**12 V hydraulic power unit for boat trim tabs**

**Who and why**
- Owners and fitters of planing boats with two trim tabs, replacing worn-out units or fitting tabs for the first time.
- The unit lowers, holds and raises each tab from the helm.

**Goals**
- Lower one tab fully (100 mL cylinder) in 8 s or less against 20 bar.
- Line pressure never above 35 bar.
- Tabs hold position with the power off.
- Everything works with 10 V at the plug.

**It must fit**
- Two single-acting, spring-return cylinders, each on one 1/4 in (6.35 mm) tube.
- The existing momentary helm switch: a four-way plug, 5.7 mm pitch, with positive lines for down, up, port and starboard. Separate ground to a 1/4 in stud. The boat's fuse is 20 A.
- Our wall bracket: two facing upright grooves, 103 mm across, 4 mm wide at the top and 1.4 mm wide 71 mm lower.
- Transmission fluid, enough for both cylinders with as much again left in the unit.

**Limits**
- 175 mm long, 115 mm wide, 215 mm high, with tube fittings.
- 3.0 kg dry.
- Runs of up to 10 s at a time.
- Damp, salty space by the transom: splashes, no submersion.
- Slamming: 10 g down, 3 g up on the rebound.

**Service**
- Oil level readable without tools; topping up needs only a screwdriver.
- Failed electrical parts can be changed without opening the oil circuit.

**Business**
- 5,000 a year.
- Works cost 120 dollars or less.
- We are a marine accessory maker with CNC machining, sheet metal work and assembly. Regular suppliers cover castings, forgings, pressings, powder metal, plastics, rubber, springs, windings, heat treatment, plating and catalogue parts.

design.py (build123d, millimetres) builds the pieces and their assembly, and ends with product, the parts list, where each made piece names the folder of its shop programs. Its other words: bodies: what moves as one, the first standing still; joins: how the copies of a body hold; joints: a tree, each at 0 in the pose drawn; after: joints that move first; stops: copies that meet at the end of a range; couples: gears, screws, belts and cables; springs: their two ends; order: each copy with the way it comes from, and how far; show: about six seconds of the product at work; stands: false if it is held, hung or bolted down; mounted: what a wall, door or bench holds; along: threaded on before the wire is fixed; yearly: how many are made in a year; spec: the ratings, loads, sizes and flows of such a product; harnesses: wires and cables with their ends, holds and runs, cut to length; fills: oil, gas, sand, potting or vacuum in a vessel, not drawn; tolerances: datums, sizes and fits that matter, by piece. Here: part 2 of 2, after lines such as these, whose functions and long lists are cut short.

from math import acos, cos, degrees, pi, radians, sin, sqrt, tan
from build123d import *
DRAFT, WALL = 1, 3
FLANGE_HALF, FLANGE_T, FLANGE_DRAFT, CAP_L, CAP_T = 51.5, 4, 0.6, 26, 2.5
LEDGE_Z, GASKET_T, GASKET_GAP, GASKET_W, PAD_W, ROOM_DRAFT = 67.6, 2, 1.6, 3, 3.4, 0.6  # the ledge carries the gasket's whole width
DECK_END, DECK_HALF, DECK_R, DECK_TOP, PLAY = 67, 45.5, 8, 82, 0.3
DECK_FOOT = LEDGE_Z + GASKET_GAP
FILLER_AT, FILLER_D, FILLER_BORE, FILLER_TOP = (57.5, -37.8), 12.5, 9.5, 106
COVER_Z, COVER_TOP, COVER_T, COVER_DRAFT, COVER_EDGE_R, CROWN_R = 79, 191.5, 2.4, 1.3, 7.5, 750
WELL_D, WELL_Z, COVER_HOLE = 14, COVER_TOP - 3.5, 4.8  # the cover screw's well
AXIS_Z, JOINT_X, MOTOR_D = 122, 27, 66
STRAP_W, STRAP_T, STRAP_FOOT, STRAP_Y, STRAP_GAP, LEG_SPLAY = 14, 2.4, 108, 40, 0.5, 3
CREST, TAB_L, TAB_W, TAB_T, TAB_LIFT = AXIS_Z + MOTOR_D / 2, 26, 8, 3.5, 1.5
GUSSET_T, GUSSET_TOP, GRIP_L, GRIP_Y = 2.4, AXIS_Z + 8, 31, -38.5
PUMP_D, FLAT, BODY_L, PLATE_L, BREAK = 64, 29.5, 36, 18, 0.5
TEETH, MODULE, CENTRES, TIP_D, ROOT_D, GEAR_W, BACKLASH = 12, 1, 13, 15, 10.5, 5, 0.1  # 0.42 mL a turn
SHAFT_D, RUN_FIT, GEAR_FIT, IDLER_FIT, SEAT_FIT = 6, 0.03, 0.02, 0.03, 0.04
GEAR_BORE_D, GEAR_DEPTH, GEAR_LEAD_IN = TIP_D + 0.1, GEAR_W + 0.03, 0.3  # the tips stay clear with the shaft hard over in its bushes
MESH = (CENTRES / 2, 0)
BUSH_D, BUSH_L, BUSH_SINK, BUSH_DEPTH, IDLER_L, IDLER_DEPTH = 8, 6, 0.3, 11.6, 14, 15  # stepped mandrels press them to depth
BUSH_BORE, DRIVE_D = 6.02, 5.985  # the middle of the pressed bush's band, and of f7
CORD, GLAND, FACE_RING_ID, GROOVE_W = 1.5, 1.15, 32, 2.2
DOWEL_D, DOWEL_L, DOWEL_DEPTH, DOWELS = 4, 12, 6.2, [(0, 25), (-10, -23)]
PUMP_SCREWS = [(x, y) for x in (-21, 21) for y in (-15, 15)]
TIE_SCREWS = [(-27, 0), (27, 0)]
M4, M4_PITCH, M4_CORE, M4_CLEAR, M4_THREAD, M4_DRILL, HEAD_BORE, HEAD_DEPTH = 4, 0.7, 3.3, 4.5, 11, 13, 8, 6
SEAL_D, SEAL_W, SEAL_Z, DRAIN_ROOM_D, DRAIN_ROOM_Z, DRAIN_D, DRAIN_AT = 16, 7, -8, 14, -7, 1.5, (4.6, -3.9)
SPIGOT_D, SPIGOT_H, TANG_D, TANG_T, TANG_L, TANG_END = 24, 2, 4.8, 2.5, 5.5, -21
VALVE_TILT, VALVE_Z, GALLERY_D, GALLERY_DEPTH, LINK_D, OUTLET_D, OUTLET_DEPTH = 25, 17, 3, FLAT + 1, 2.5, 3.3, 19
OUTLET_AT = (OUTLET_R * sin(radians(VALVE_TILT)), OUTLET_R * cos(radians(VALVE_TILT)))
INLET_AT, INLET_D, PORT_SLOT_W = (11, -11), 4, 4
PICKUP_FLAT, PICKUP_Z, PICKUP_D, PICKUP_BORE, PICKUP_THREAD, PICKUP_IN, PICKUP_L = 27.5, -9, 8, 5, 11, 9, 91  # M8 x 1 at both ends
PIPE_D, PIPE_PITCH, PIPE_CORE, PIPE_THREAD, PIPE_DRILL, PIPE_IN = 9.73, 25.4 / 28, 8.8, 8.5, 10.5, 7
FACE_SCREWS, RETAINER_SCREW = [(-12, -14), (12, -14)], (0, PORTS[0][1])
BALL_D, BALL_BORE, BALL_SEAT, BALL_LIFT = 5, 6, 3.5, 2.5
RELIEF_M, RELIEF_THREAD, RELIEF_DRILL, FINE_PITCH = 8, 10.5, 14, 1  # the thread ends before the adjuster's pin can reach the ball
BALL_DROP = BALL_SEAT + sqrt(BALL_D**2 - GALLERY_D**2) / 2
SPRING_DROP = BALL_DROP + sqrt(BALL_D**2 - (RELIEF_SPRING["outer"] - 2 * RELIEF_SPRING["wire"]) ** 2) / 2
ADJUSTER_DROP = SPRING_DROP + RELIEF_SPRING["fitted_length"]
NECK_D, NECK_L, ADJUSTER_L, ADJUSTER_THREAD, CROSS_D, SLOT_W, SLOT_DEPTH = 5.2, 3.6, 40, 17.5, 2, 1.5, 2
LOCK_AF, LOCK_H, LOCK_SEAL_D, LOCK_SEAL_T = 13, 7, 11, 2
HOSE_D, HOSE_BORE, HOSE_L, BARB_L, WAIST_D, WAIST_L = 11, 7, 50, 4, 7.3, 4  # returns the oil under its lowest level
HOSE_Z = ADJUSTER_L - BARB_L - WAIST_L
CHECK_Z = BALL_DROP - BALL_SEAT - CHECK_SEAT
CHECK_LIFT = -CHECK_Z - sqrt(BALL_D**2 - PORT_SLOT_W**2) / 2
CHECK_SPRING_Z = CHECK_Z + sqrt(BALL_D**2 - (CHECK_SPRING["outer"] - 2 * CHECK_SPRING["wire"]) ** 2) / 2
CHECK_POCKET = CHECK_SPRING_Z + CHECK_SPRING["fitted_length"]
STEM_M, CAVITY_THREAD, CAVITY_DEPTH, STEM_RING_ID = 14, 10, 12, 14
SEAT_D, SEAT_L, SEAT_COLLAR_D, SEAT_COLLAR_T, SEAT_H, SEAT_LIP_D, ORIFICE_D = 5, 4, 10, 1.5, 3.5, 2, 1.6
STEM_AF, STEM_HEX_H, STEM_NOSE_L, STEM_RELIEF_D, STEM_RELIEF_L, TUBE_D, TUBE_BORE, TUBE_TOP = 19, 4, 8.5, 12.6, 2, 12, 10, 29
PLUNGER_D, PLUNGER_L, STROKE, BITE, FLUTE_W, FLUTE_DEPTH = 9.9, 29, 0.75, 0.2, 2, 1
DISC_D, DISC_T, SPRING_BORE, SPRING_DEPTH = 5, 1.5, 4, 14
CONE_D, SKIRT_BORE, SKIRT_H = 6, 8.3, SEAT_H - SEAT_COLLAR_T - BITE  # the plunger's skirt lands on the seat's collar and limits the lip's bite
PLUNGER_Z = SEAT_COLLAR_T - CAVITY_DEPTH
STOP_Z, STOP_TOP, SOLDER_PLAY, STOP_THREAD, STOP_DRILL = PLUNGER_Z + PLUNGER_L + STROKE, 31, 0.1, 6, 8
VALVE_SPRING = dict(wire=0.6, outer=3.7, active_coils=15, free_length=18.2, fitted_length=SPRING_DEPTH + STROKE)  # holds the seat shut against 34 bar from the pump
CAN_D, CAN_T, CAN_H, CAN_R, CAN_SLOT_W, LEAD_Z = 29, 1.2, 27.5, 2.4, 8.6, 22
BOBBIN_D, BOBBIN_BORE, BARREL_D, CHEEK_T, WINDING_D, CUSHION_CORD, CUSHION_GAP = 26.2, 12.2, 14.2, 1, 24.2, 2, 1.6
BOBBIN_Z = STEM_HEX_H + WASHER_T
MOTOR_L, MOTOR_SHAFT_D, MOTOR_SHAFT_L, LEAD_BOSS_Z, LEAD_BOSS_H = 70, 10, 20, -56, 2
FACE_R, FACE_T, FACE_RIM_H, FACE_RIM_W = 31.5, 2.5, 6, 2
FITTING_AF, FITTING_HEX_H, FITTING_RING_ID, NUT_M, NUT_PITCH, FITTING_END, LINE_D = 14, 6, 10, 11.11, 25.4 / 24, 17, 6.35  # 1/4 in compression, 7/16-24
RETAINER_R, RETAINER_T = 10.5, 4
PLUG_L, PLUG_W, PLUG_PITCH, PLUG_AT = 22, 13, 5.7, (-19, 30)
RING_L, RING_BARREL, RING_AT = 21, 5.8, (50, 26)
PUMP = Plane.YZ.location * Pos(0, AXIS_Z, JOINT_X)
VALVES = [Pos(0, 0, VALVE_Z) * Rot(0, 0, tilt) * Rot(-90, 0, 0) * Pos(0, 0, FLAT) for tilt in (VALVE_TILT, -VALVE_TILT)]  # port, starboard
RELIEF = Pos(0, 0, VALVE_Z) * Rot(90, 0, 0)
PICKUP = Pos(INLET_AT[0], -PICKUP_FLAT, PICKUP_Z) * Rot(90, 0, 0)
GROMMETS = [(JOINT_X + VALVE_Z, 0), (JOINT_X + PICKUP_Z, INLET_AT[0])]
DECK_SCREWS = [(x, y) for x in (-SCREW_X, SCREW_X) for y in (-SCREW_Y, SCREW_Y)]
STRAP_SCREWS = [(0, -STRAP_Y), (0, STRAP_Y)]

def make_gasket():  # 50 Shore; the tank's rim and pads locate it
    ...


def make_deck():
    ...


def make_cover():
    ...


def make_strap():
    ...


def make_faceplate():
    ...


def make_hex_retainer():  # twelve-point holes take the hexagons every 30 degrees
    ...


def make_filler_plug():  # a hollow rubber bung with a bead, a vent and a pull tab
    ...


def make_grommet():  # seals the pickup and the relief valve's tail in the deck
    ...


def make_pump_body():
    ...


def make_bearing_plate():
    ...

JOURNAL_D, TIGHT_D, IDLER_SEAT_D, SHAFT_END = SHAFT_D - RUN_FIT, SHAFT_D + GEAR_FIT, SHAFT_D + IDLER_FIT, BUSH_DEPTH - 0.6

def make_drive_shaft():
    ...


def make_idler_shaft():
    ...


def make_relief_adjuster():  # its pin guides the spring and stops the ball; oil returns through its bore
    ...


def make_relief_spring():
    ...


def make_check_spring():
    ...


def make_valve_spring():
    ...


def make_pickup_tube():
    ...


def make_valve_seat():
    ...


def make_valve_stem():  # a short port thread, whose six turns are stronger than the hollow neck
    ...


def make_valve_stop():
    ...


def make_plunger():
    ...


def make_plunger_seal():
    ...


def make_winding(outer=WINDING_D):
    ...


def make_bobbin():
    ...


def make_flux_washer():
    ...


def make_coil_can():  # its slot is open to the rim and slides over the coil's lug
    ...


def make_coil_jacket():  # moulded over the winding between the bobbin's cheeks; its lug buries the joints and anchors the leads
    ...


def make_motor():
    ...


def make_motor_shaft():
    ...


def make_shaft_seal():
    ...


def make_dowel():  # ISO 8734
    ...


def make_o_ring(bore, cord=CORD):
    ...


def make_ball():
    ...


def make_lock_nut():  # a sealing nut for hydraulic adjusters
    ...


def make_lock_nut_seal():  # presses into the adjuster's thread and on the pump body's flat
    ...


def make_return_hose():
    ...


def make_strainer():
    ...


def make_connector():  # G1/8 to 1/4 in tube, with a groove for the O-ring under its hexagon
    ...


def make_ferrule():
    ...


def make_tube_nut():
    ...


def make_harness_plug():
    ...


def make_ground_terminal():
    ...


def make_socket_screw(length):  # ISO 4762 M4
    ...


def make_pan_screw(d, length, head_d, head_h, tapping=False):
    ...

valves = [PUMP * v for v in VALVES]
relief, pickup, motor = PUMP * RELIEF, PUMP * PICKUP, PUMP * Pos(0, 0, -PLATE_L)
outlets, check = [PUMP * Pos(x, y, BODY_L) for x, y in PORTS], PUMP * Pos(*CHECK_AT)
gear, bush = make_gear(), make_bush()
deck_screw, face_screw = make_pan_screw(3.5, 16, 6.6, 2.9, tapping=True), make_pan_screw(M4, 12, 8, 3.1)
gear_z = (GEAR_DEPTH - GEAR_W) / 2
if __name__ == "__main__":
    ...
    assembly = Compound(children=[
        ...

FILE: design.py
        Pos(0, 0, LEDGE_Z - (GASKET_T - GASKET_GAP) / 2) * make_gasket(),  # Gasket-1
        Location() * make_deck(),  # Deck-1
        *[Pos(x, y, DECK_FOOT + WALL) * deck_screw for x, y in DECK_SCREWS],  # Deck screw
        *[Pos(x, y, DECK_TOP) * make_grommet() for x, y in GROMMETS],  # Grommet
        Pos(*FILLER_AT, FILLER_TOP) * make_filler_plug(),  # Filler plug-1
        Location() * make_strap(),  # Strap-1
        *[Pos(x, y, STRAP_FOOT + WALL) * deck_screw for x, y in STRAP_SCREWS],  # Strap screw
        Location() * make_cover(),  # Cover-1
        Pos(0, 0, WELL_Z) * make_pan_screw(4.2, 19, 8, 3.5, tapping=True),  # Cover screw-1
        motor * make_motor(),  # Motor-1
        motor * Pos(0, 0, SPIGOT_H) * make_motor_shaft(),  # Motor shaft-1
        *[motor * Pos(x, y, -MOTOR_L) * Rot(180, 0, 0) * make_socket_screw(80) for x, y in TIE_SCREWS],  # Tie screw
        PUMP * make_bearing_plate(),  # Bearing plate-1
        PUMP * make_pump_body(),  # Pump body-1
        *[motor * Pos(x, y, HEAD_DEPTH) * Rot(180, 0, 0) * make_socket_screw(20) for x, y in PUMP_SCREWS],  # Pump screw
        *[PUMP * Pos(x, y, -DOWEL_L / 2) * make_dowel() for x, y in DOWELS],  # Dowel
        PUMP * Pos(*MESH, GLAND / 2) * make_o_ring(FACE_RING_ID),  # Pump O-ring-1
        PUMP * Pos(0, 0, GEAR_DEPTH + BUSH_SINK) * bush,  # Bush-1
        PUMP * Pos(0, 0, -BUSH_SINK - BUSH_L) * bush,  # Bush-2
        PUMP * Pos(0, 0, SEAL_Z - SEAL_W) * make_shaft_seal(),  # Shaft seal-1
        PUMP * make_drive_shaft(),  # Drive shaft-1
        PUMP * Pos(CENTRES, 0, BUSH_SINK) * make_idler_shaft(),  # Idler shaft-1
        PUMP * Pos(0, 0, gear_z) * gear,  # Gear-1
        PUMP * Pos(CENTRES, 0, gear_z) * Rot(0, 0, 180 / TEETH) * gear,  # Gear-2
        relief * Pos(0, 0, BALL_DROP) * make_ball(),  # Relief ball-1
        relief * Pos(0, 0, SPRING_DROP) * make_relief_spring(),  # Relief spring-1
        relief * Pos(0, 0, ADJUSTER_DROP) * make_relief_adjuster(),  # Relief adjuster-1
        relief * Pos(0, 0, FLAT) * make_lock_nut(),  # Lock nut-1
        relief * Pos(0, 0, FLAT) * make_lock_nut_seal(),  # Lock nut seal-1
        relief * Pos(0, 0, ADJUSTER_DROP + HOSE_Z) * make_return_hose(),  # Return hose-1
        check * Pos(0, 0, CHECK_Z) * make_ball(),  # Check ball-1
        check * Pos(0, 0, CHECK_SPRING_Z) * make_check_spring(),  # Check spring-1
        pickup * Pos(0, 0, -PICKUP_IN) * make_pickup_tube(),  # Pickup tube-1
        pickup * Pos(0, 0, PICKUP_L - PICKUP_IN) * make_strainer(),  # Strainer-1
        *[v * Pos(0, 0, -CAVITY_DEPTH) * make_valve_seat() for v in valves],  # Valve seat
        *[v * Pos(0, 0, -GLAND / 2) * make_o_ring(STEM_RING_ID) for v in valves],  # Stem O-ring
        *[v * make_valve_stem() for v in valves],  # Valve stem
        *[v * make_valve_stop() for v in valves],  # Valve stop
        *[v * Pos(0, 0, PLUNGER_Z) * make_plunger() for v in valves],  # Plunger
        *[v * Pos(0, 0, PLUNGER_Z + SKIRT_H) * make_plunger_seal() for v in valves],  # Plunger seal
        *[v * Pos(0, 0, STOP_Z - VALVE_SPRING["fitted_length"]) * make_valve_spring() for v in valves],  # Valve spring
        *[v * Pos(0, 0, STEM_HEX_H) * make_flux_washer() for v in valves],  # Flux washer
        *[v * Pos(0, 0, BOBBIN_Z) * make_bobbin() for v in valves],  # Bobbin
        *[v * Pos(0, 0, BOBBIN_Z) * make_winding() for v in valves],  # Winding
        *[v * Pos(0, 0, BOBBIN_Z) * make_coil_jacket() for v in valves],  # Coil jacket
        *[v * Pos(0, 0, STOP_TOP - CUSHION_GAP / 2) * make_o_ring(TUBE_D, CUSHION_CORD) for v in valves],  # Coil O-ring
        *[v * Pos(0, 0, STOP_TOP + CAN_T) * make_coil_can() for v in valves],  # Coil can
        *[v * Pos(0, 0, STOP_TOP + CAN_T) * make_pan_screw(M4, 6, 8, 3.1) for v in valves],  # Can screw
        PUMP * Pos(0, 0, BODY_L) * make_faceplate(),  # Faceplate-1
        *[PUMP * Pos(x, y, BODY_L + FACE_T) * face_screw for x, y in FACE_SCREWS],  # Face screw
        PUMP * Pos(*RETAINER_SCREW, BODY_L + FACE_T) * make_hex_retainer(),  # Hex retainer-1
        PUMP * Pos(*RETAINER_SCREW, BODY_L + FACE_T + RETAINER_T) * face_screw,  # Face screw-3
        *[o * make_connector() for o in outlets],  # Connector
        *[o * Pos(0, 0, GLAND / 2) * make_o_ring(FITTING_RING_ID) for o in outlets],  # Connector O-ring
        *[o * Pos(0, 0, FITTING_END) * make_ferrule() for o in outlets],  # Ferrule
        *[o * Pos(0, 0, FITTING_END) * make_tube_nut() for o in outlets],  # Tube nut
        Pos(*PLUG_AT, DECK_TOP) * make_harness_plug(),  # Harness plug-1
        Pos(*RING_AT, DECK_TOP) * make_ground_terminal(),  # Ground terminal-1
    ])


def point(place, x=0, y=0, z=0):
    return [round(v, 3) for v in (place * Pos(x, y, z)).position]


def way(place, sign=1):
    return list(Plane(place).z_dir * sign)


def put(copies, side, travel=30):
    return {"put": copies, "from": side, "travel": travel}


def every(name, count):
    return [f"{name}-{k + 1}" for k in range(count)]


def made(name, material, finish, **more):
    return {name: {"folder": name.lower().replace(" ", "_"), "material": material, "finish": finish, **more}}


def thread(male, d, pitch, start, end, place=Location()):
    return {"male": male, "d": d, "pitch": pitch, "from": point(place, z=start), "to": point(place, z=end)}


def band(d, z, size):
    return {"at": [d / 2, 0, z], "size": size}


def face(d, z, place=0.02):
    return {"at": [d / 2, 0, z], "place": place}


def valve_steps(n, out, back):
    return [{"group": f"valve {n}", "steps": [
                {"put": [f"Valve stem-{n}"]}, put([f"Valve stop-{n}"], out), put([f"Stem O-ring-{n}"], back), put([f"Valve spring-{n}"], back, 40),
                {"group": f"plunger {n}", "steps": [{"put": [f"Plunger-{n}"]}, put([f"Plunger seal-{n}"], back)]}, put([f"@plunger {n}"], back, 40)]},
            put([f"@valve {n}"], out)]


def coil_steps(n, out):
    return [put([f"Flux washer-{n}"], out, 40),
            {"group": f"coil {n}", "steps": [{"put": [f"Bobbin-{n}"]}, {"put": [f"Winding-{n}"], "in_place": "wound"}, put([f"Coil jacket-{n}"], out)]},
            put([f"@coil {n}"], out, 40), put([f"Coil O-ring-{n}"], out), put([f"Coil can-{n}"], out, 40), put([f"Can screw-{n}"], out)]


TOP, UNDER, FRONT, REAR = [0, 0, 1], [0, 0, -1], [1, 0, 0], [-1, 0, 0]
SIDES = list(zip((1, 2), ("port", "starboard"), valves))

product = {
    "name": "Trim tab hydraulic power unit, 12 V",
    "yearly": 5000,
    "pieces": {
        **made("Reservoir", "PA6-GF30", "#cbcab8 plastic"),
        **made("Gasket", "rubber NBR", "black rubber"),
        **made("Deck", "PA6-GF30", "black plastic"),
        **made("Filler plug", "rubber NBR", "black rubber"),
        **made("Grommet", "rubber NBR", "black rubber"),
        **made("Strap", "PA6-GF30", "black plastic"),
        **made("Cover", "PC", "glossy black plastic"),
        **made("Faceplate", "PA6-GF30", "black plastic"),
        **made("Hex retainer", "PA6-GF30", "black plastic"),
        **made("Pump body", "aluminium 6061-T6", "anodised aluminium", threads=[*[thread(False, STEM_M, FINE_PITCH, -GLAND, -CAVITY_THREAD, v) for v in VALVES],
                                                                                thread(False, RELIEF_M, FINE_PITCH, FLAT, FLAT - RELIEF_THREAD, RELIEF)]),
        **made("Bearing plate", "aluminium 6061-T6", "anodised aluminium", threads=[thread(False, PICKUP_D, FINE_PITCH, 0, -PICKUP_THREAD, PICKUP)]),
        **made("Gear", "sintered steel", "steel"),
        **made("Drive shaft", "alloy steel 42CrMo4", "ground steel"),
        **made("Idler shaft", "bearing steel 100Cr6", "ground steel"),
        **made("Relief spring", "spring steel", "steel"),
        **made("Relief adjuster", "brass C360", "brass", threads=[thread(True, RELIEF_M, FINE_PITCH, NECK_L, NECK_L + ADJUSTER_THREAD)]),
        **made("Pickup tube", "brass C360", "brass", threads=[thread(True, PICKUP_D, FINE_PITCH, z, z + PICKUP_THREAD) for z in (0, PICKUP_L - PICKUP_THREAD)]),  # both ends locked and sealed with anaerobic sealant
        **made("Valve seat", "brass C360", "brass"),
        **made("Valve stem", "brass C360", "brass", threads=[thread(True, STEM_M, FINE_PITCH, -STEM_RELIEF_L, -STEM_NOSE_L)]),
        **made("Valve stop", "stainless steel 430", "stainless steel"),
        **made("Plunger", "stainless steel 430", "stainless steel"),
        **made("Plunger seal", "rubber NBR", "black rubber"),
        **made("Valve spring", "stainless steel 304", "stainless steel"),
        **made("Flux washer", "steel DC01", "zinc steel"),
        **made("Bobbin", "PA6-GF30", "white plastic"),
        **made("Winding", "copper winding", "copper"),
        **made("Coil can", "steel DC01", "zinc steel"),
        **made("Coil jacket", "PA6-GF30", "black plastic"),
        **made("Check spring", "stainless steel 304", "stainless steel"),
        "Motor": {"bought": "reversible split-field DC motor 12 V 200 W, 3200 rpm, suppressed, with thermal cut-out", "material": "steel", "finish": "black paint", "grams": 950},
        "Motor shaft": {"bought": "reversible split-field DC motor 12 V 200 W, 3200 rpm, suppressed, with thermal cut-out", "material": "steel", "finish": "steel", "grams": 12},
        "Deck screw": {"bought": "TAPPING 3.5x16", "material": "stainless steel 316", "finish": "stainless steel"},
        "Strap screw": {"bought": "TAPPING 3.5x16", "material": "stainless steel 316", "finish": "stainless steel"},
        "Cover screw": {"bought": "TAPPING 4.2x19", "material": "stainless steel 316", "finish": "stainless steel"},
        "Tie screw": {"bought": "ISO4762 M4x80", "material": "stainless steel 316", "finish": "stainless steel"},  # thread lock
        "Pump screw": {"bought": "ISO4762 M4x20", "material": "stainless steel 316", "finish": "stainless steel"},  # thread lock
        "Can screw": {"bought": "ISO7045 M4x6", "material": "stainless steel 316", "finish": "stainless steel"},  # thread lock
        "Face screw": {"bought": "ISO7045 M4x12", "material": "stainless steel 316", "finish": "stainless steel"},  # thread lock
        "Lock nut": {"bought": "sealing lock nut M8x1, stainless, with moulded-in nitrile seal", "material": "stainless steel 316", "finish": "stainless steel", "grams": 4.6,
                     "threads": [thread(False, RELIEF_M, FINE_PITCH, LOCK_SEAL_T, LOCK_H)]},
        "Lock nut seal": {"bought": "sealing lock nut M8x1, stainless, with moulded-in nitrile seal", "material": "rubber NBR", "finish": "black rubber", "grams": 0.1},
        "Return hose": {"bought": "nitrile oil hose 7 x 11, 50 long", "material": "rubber NBR", "finish": "black rubber", "grams": 3.5},
        "Relief ball": {"bought": "BALL 5"},  # each ball is tapped once to coin its seat
        "Check ball": {"bought": "BALL 5"},
        "Connector O-ring": {"bought": "ORING 10x1.5", "material": "rubber NBR"},
        "Pump O-ring": {"bought": "ORING 32x1.5", "material": "rubber NBR"},
        "Stem O-ring": {"bought": "ORING 14x1.5", "material": "rubber NBR"},
        "Coil O-ring": {"bought": "ORING 12x2", "material": "rubber NBR"},
        "Dowel": {"bought": "hardened dowel pin 4 m6 x 12, steel, ISO 8734", "material": "hardened steel, 60 HRC", "finish": "ground steel", "grams": 1.2},
        "Bush": {"bought": "wrapped composite bush 6 x 8 x 6", "material": "mild steel strip with sintered bronze and PTFE lining", "finish": "tin-plated steel", "grams": 1},
        "Shaft seal": {"bought": "rotary shaft seal 6 x 16 x 7, type A, nbr", "material": "rubber NBR", "finish": "black rubber", "grams": 2.7},
        "Strainer": {"bought": "suction strainer M8x1, 100 mesh", "material": "brass", "finish": "brass", "grams": 10, "threads": [thread(False, PICKUP_D, FINE_PITCH, -PICKUP_IN, 0)]},
        "Connector": {"bought": "compression connector G1/8 with O-ring groove to 1/4 in tube, brass", "material": "brass", "finish": "brass", "grams": 14,  # thread lock; eased to the retainer's nearest notch
                      "threads": [thread(True, PIPE_D, PIPE_PITCH, 0, -PIPE_IN), thread(True, NUT_M, NUT_PITCH, FITTING_HEX_H, FITTING_END)]},
        "Ferrule": {"bought": "compression ferrule for 1/4 in tube, brass", "material": "brass", "finish": "brass", "grams": 0.7},
        "Tube nut": {"bought": "compression nut 7/16-24 for 1/4 in tube, brass", "material": "brass", "finish": "brass", "grams": 5, "threads": [thread(False, NUT_M, NUT_PITCH, -6, 2)]},
        "Harness plug": {"bought": "crimp plug, 4 ways, 5.7 mm pitch, 20 A", "material": "PA6", "finish": "white plastic", "grams": 5},
        "Ground terminal": {"bought": "heat-shrink marine ring lug, 1/4 in stud, AWG12", "material": "copper", "finish": "tin-plated copper", "grams": 1.2},
    },
    "bodies": {"frame": [], "rotor": ["Motor shaft-1", "Drive shaft-1", "Gear-1"], "idler": ["Gear-2"], "ball": ["Relief ball-1"],  # the tang has play in the motor's slot
               "check ball": ["Check ball-1"], **{f"{side} plunger": [f"Plunger-{n}", f"Plunger seal-{n}"] for n, side, v in SIDES}},
    "joins": [
        ["Gear-1", "Drive shaft-1", "press"], ["Idler shaft-1", "Pump body-1", "press"], ["Bush-1", "Pump body-1", "press"], ["Bush-2", "Bearing plate-1", "press"],
        ["Shaft seal-1", "Bearing plate-1", "press"], ["Return hose-1", "Relief adjuster-1", "press"],
        ["Filler plug-1", "Deck-1", "press"], ["Strap-1", "Motor-1", "clamp"], ["Harness plug-1", "Deck-1", "rests"], ["Ground terminal-1", "Deck-1", "rests"],  # the bung pulls out by hand
        *[join for n in (1, 2) for join in (
            [f"Dowel-{n}", "Pump body-1", "press"], [f"Grommet-{n}", "Deck-1", "snap"], [f"Valve seat-{n}", "Pump body-1", "press"],
            [f"Coil jacket-{n}", f"Bobbin-{n}", "overmould"], [f"Coil jacket-{n}", f"Winding-{n}", "overmould"], [f"Valve stop-{n}", f"Valve stem-{n}", "solder"],  # tin-silver, on a tinned spigot
            [f"Plunger seal-{n}", f"Plunger-{n}", "overmould"], [f"Winding-{n}", f"Bobbin-{n}", "glue"])],  # the winding is wound on and varnished
    ],
    "joints": [
        {"name": "motor", "type": "hinge", "on": "frame", "moves": "rotor", "at": point(PUMP), "axis": REAR},  # forward turns lower the tabs
        {"name": "idler", "type": "hinge", "on": "frame", "moves": "idler", "at": point(PUMP, CENTRES, 0, GEAR_W / 2), "axis": REAR},
        {"name": "relief", "type": "slide", "on": "frame", "moves": "ball", "at": point(relief, z=BALL_DROP), "axis": UNDER, "range": [0, BALL_LIFT]},
        {"name": "make-up", "type": "slide", "on": "frame", "moves": "check ball", "at": point(check, z=CHECK_Z), "axis": FRONT, "range": [0, CHECK_LIFT]},
        *[{"name": f"{side} valve", "type": "slide", "on": "frame", "moves": f"{side} plunger", "at": point(v), "axis": way(v), "range": [0, STROKE]} for n, side, v in SIDES],
    ],
    "stops": [
        {"joint": "relief", "at": 0, "between": ["Relief ball-1", "Pump body-1"]}, {"joint": "relief", "at": BALL_LIFT, "between": ["Relief ball-1", "Relief adjuster-1"]},
        {"joint": "make-up", "at": 0, "between": ["Check ball-1", "Bearing plate-1"]}, {"joint": "make-up", "at": CHECK_LIFT, "between": ["Check ball-1", "Pump body-1"]},
        *[{"joint": f"{side} valve", "at": 0, "between": [f"Plunger-{n}", f"Valve seat-{n}"]} for n, side, v in SIDES],
        *[{"joint": f"{side} valve", "at": STROKE, "between": [f"Plunger-{n}", f"Valve stop-{n}"]} for n, side, v in SIDES],
    ],
    "couples": [{"follows": "idler", "drive": "motor", "ratio": -1, "between": ["Gear-2", "Gear-1"]}],
    "springs": [
        {"copy": "Relief spring-1", "from": ["ball", point(relief, z=SPRING_DROP)], "to": ["frame", point(relief, z=ADJUSTER_DROP)]},
        {"copy": "Check spring-1", "from": ["check ball", point(check, z=CHECK_SPRING_Z)], "to": ["frame", point(check, z=CHECK_POCKET)]},
        *[{"copy": f"Valve spring-{n}", "from": [f"{side} plunger", point(v, z=STOP_Z - VALVE_SPRING["fitted_length"])], "to": ["frame", point(v, z=STOP_Z)]} for n, side, v in SIDES],
    ],
    "order": [
        {"put": ["Reservoir-1"]}, put(["Gasket-1"], TOP),
        {"group": "head", "steps": [
            {"put": ["Deck-1"]}, put(every("Grommet", 2), TOP),
            {"group": "pump", "steps": [
                {"put": ["Pump body-1"]}, put(["Bush-1", "Idler shaft-1", *every("Dowel", 2), "Pump O-ring-1"], REAR),
                *[put([f"Valve seat-{n}"], way(v)) for n, side, v in SIDES],
                {"group": "drive", "steps": [{"put": ["Drive shaft-1"]}, put(["Gear-1"], FRONT)]}, put(["@drive"], REAR), put(["Gear-2"], REAR), put(["Check spring-1"], REAR),
                {"group": "plate", "steps": [{"put": ["Bearing plate-1"]}, put(["Bush-2"], REAR), put(["Shaft seal-1"], REAR), put(["Check ball-1"], FRONT)]},  # a dab of grease holds the ball
                put(["@plate"], REAR), put(every("Pump screw", 4), REAR),
                put(["Relief ball-1"], UNDER), put(["Relief spring-1"], UNDER),
                {"group": "adjuster", "steps": [{"put": ["Relief adjuster-1"]}, put(["Lock nut-1", "Lock nut seal-1"], TOP)]}, put(["@adjuster"], UNDER),
                *[step for n, side, v in SIDES for step in valve_steps(n, way(v), way(v, -1))],
                put(["Faceplate-1"], FRONT), put(every("Face screw", 2), FRONT), put(every("Connector O-ring", 2), FRONT), put(every("Connector", 2), FRONT), put(["Hex retainer-1"], FRONT),
                put(["Face screw-3"], FRONT), put(every("Ferrule", 2), FRONT), put(every("Tube nut", 2), FRONT),
                put(["Motor-1", "Motor shaft-1"], REAR), put(every("Tie screw", 2), REAR, 90), put(["Pickup tube-1"], UNDER)]},
            put(["@pump"], TOP, 100), put(["Strap-1"], TOP, 80), put(every("Strap screw", 2), TOP, 100), put(["Strainer-1", "Return hose-1"], UNDER),
            put(["Harness plug-1", "Ground terminal-1"], [0, 1, 0])]},
        put(["@head"], TOP, 80), put(every("Deck screw", 4), TOP, 130),
        *[step for n, side, v in SIDES for step in coil_steps(n, way(v))],  # after the deck's screws, which the cans overhang
        put(["Filler plug-1"], TOP, 100), put(["Cover-1"], TOP, 120), put(["Cover screw-1"], TOP),
    ],
    "show": [
        {"move": {"port valve": STROKE, "starboard valve": STROKE}, "seconds": 0.4}, {"move": {"motor": 1080}, "seconds": 1.8, "steady": True},
        {"move": {"motor": 1440, "relief": BALL_LIFT}, "seconds": 0.6, "steady": True}, {"move": {"port valve": 0, "starboard valve": 0, "relief": 0}, "seconds": 0.6},
        {"move": {"port valve": STROKE}, "seconds": 0.4}, {"move": {"motor": 360}, "seconds": 1.5, "steady": True},
        {"move": {"motor": 0, "make-up": CHECK_LIFT}, "seconds": 0.5, "steady": True}, {"move": {"port valve": 0, "make-up": 0}, "seconds": 0.4},
    ],
    "harnesses": [{  # stowed over the motor; the installer leads it down the channel to the helm switch and its 20 A fuse
        "name": "Pigtail", "after": "Filler plug-1",  # motor and coils come with their leads; each wire bears the fuse's 20 A
        "ends": {
            **{side: {"on": f"Winding-{n}", "by": "lead", "at": point(v, 0, WINDING_D / 2, LEAD_Z), "out": REAR, "row": way(v), "pitch": 2.6} for n, side, v in SIDES},
            "motor": {"on": "Motor-1", "by": "lead", "at": point(motor, 0, MOTOR_D / 2 + LEAD_BOSS_H, LEAD_BOSS_Z), "out": TOP, "row": FRONT, "pitch": 4},
            "plug": {"on": "Harness plug-1", "by": "lead", "at": [PLUG_AT[0] - PLUG_L / 2, PLUG_AT[1], DECK_TOP + PLUG_W / 2], "out": REAR,
                     "pins": {str(k + 1): [PLUG_AT[0] - PLUG_L / 2, PLUG_AT[1] + PLUG_PITCH * (k % 2 - 0.5), DECK_TOP + PLUG_W / 2 + PLUG_PITCH * (k // 2 - 0.5)] for k in range(4)}},
            "splice": {"by": "splice", "at": [-35, 14, 172], "along": [0, 1, 0]},
            "ground": {"on": "Ground terminal-1", "by": "lead", "at": [RING_AT[0] - RING_L, RING_AT[1], DECK_TOP + RING_BARREL / 2], "out": REAR}},
        "holds": {"tie": {"tie": "Strap-1", "at": [5 - TAB_L, 0, CREST + TAB_LIFT + TAB_T + 3.1], "along": REAR}, "fork": {"at": [-44, -23, 170], "along": [0, -1, 0]},
                  "grip": {"tie": "Strap-1", "at": [6 - GRIP_L, GRIP_Y, STRAP_FOOT + TAB_T + 4.4], "along": REAR}},
        "runs": [{"via": ["port", 61, [0, -14, 164], "tie"], "cover": "sleeve"}, {"via": ["starboard", 61, [0, 14, 164], "tie"], "cover": "sleeve"},
                 ["tie", 37, "fork"], ["motor", 31, "fork"], ["splice", 40, "fork"], ["fork", 90, [-22, -37, 160], [-9, -39, 137], "grip"],
                 {"via": ["grip", 265, [-60, -39, 128], [-61, -34, 170], [-61, 0, 181], [-61, 34, 170], [-58, 39, 115], "plug"], "cover": "sleeve"},
                 ["grip", 290, [-50, -39, 130], [-53, -39, 170], [-53, 0, 183], [-45, 34, 172], [-10, 39, 150], [13, 39, 115], "ground"]],
        "wires": [["DOWN", "plug.1", "motor.1", "AWG14 silicone blue", 16], ["UP", "plug.2", "motor.2", "AWG14 silicone yellow", 16],
                  ["PORT", "plug.3", "port.1", "AWG14 PTFE red", 1.7], ["STARBOARD", "plug.4", "starboard.1", "AWG14 PTFE green", 1.7],
                  ["GND", "motor.3", "splice.1", "AWG14 silicone black", 16], ["GND", "port.2", "splice.1", "AWG14 PTFE black", 1.7],
                  ["GND", "starboard.2", "splice.1", "AWG14 PTFE black", 1.7], ["GND", "splice.1", "ground.1", "AWG12 PTFE black", 19.4]]}],
    "stands": False, "mounted": ["Reservoir-1"],  # its flanges wedge into the tapered grooves of the boat's bracket
    "spec": {
        "size": [156, 2 * FLANGE_HALF, COVER_TOP], "grams": 2700, "volts": 12, "watts": 233, "rpm": 3200, "use": "boat, vehicle",
        "mates": [["Pump body-1", "G1/8 port", point(o), FRONT] for o in outlets],
        "loads": [{"in": "Pump body-1", "bar": 25}, {"in": "Valve stem-1", "bar": 25}, {"joint": "motor", "newton_metres": 0.25}],
        "flows": [{"of": "mineral oil", "bar": 25, "in": point(PUMP, *OUTLET_AT, GEAR_DEPTH + 3), "out": point(o, z=FITTING_HEX_H / 2),
                   "open": {f"{side} valve": STROKE}, "shut": {f"{side} valve": 0}, "bore": ORIFICE_D} for (n, side, v), o in zip(SIDES, outlets)]
        + [{"of": "mineral oil", "bar": 0, "in": point(pickup, z=PICKUP_L - PICKUP_IN - 2), "out": point(PUMP, *INLET_AT, GEAR_DEPTH / 2), "bore": GALLERY_D},
           {"of": "mineral oil", "bar": 25, "in": point(PUMP, *OUTLET_AT, GEAR_DEPTH + 3), "out": point(relief, z=ADJUSTER_DROP + HOSE_Z + HOSE_L - 2),
            "open": {"relief": BALL_LIFT}, "shut": {"relief": 0}, "bore": 1},
           {"of": "mineral oil", "bar": 0, "in": point(pickup, z=PICKUP_L - PICKUP_IN - 2), "out": point(PUMP, *OUTLET_AT, GEAR_DEPTH + 3),
            "open": {"make-up": CHECK_LIFT}, "shut": {"make-up": 0}, "bore": 1}],
    },
    "tolerances": {
        "Pump body": {"general": "ISO 2768-mK", "datums": [[-25, 0, 0], [0, 0, GEAR_DEPTH + 3], [*DOWELS[0], 3]],
                      "features": [{"at": [*at, 3], "position": 0.02} for at in DOWELS] + [{"at": [-6, 0, GEAR_DEPTH], "place": 0.01, "ra": 0.8}]
                      + [{"at": [x, 0, z], "size": "H7", "position": 0.025} for x, z in ((-GEAR_BORE_D / 2, GEAR_W / 2), (CENTRES + GEAR_BORE_D / 2, GEAR_W / 2), (CENTRES, IDLER_L - 4))]
                      + [{"at": point(v, SEAT_COLLAR_D / 2, 0, -CAVITY_DEPTH), "place": 0.02} for v in VALVES]},  # each cavity's floor from its flat
        "Bearing plate": {"general": "ISO 2768-mK", "datums": [[-25, 0, 0], [0, 0, -3], [*DOWELS[0], -3]], "features": [{"at": [*at, -3], "position": 0.02} for at in DOWELS]},
        # the gears keep 0.015 to 0.045 of end clearance
        "Gear": {"datums": [[SHAFT_D / 2 + 1, 0, 0], [0, 0, GEAR_W / 2]], "features": [band(SHAFT_D, GEAR_W / 2, "H6"), band(TIP_D, GEAR_W / 2, "h6"), face(SHAFT_D + 2, GEAR_W, 0.005)]},
        "Drive shaft": {"features": [band(TIGHT_D, GEAR_W / 2, "js5"), band(DRIVE_D, -BUSH_L / 2, "js6"), band(DRIVE_D, GEAR_W + BUSH_L / 2, "js6")]},
        "Idler shaft": {"features": [band(IDLER_SEAT_D, IDLER_L - 4, "js5"), band(JOURNAL_D, GEAR_W / 2, "js6")]},
        # cavity, collar, plunger, stem and stop hold the stroke within 0.1; lip and skirt hold the bite within 0.04
        "Valve seat": {"datums": [[SKIRT_BORE / 2, 0, SEAT_COLLAR_T]], "features": [band(SEAT_D + SEAT_FIT, -SEAT_L / 2, "js7"), face(SKIRT_BORE, 0), face((SEAT_LIP_D + ORIFICE_D) / 2, SEAT_H)]},
        "Plunger": {"datums": [[SKIRT_BORE / 2 + 0.3, 0, 0]], "features": [face(DISC_D + 2, SKIRT_H), face(SPRING_BORE + 2, PLUNGER_L)]},
        "Valve stem": {"datums": [[STEM_AF / 2 - 0.5, 0, 0]], "features": [face(TUBE_BORE + 1, TUBE_TOP)]},
        "Valve stop": {"datums": [[TUBE_BORE / 2 + 0.5, 0, TUBE_TOP]], "features": [face(SPRING_BORE + 2, STOP_Z)]},
    },
    "fills": [{"in": "Reservoir-1", "of": "mineral oil", "litres": 0.52}],  # transmission fluid, which the installer fills in
}
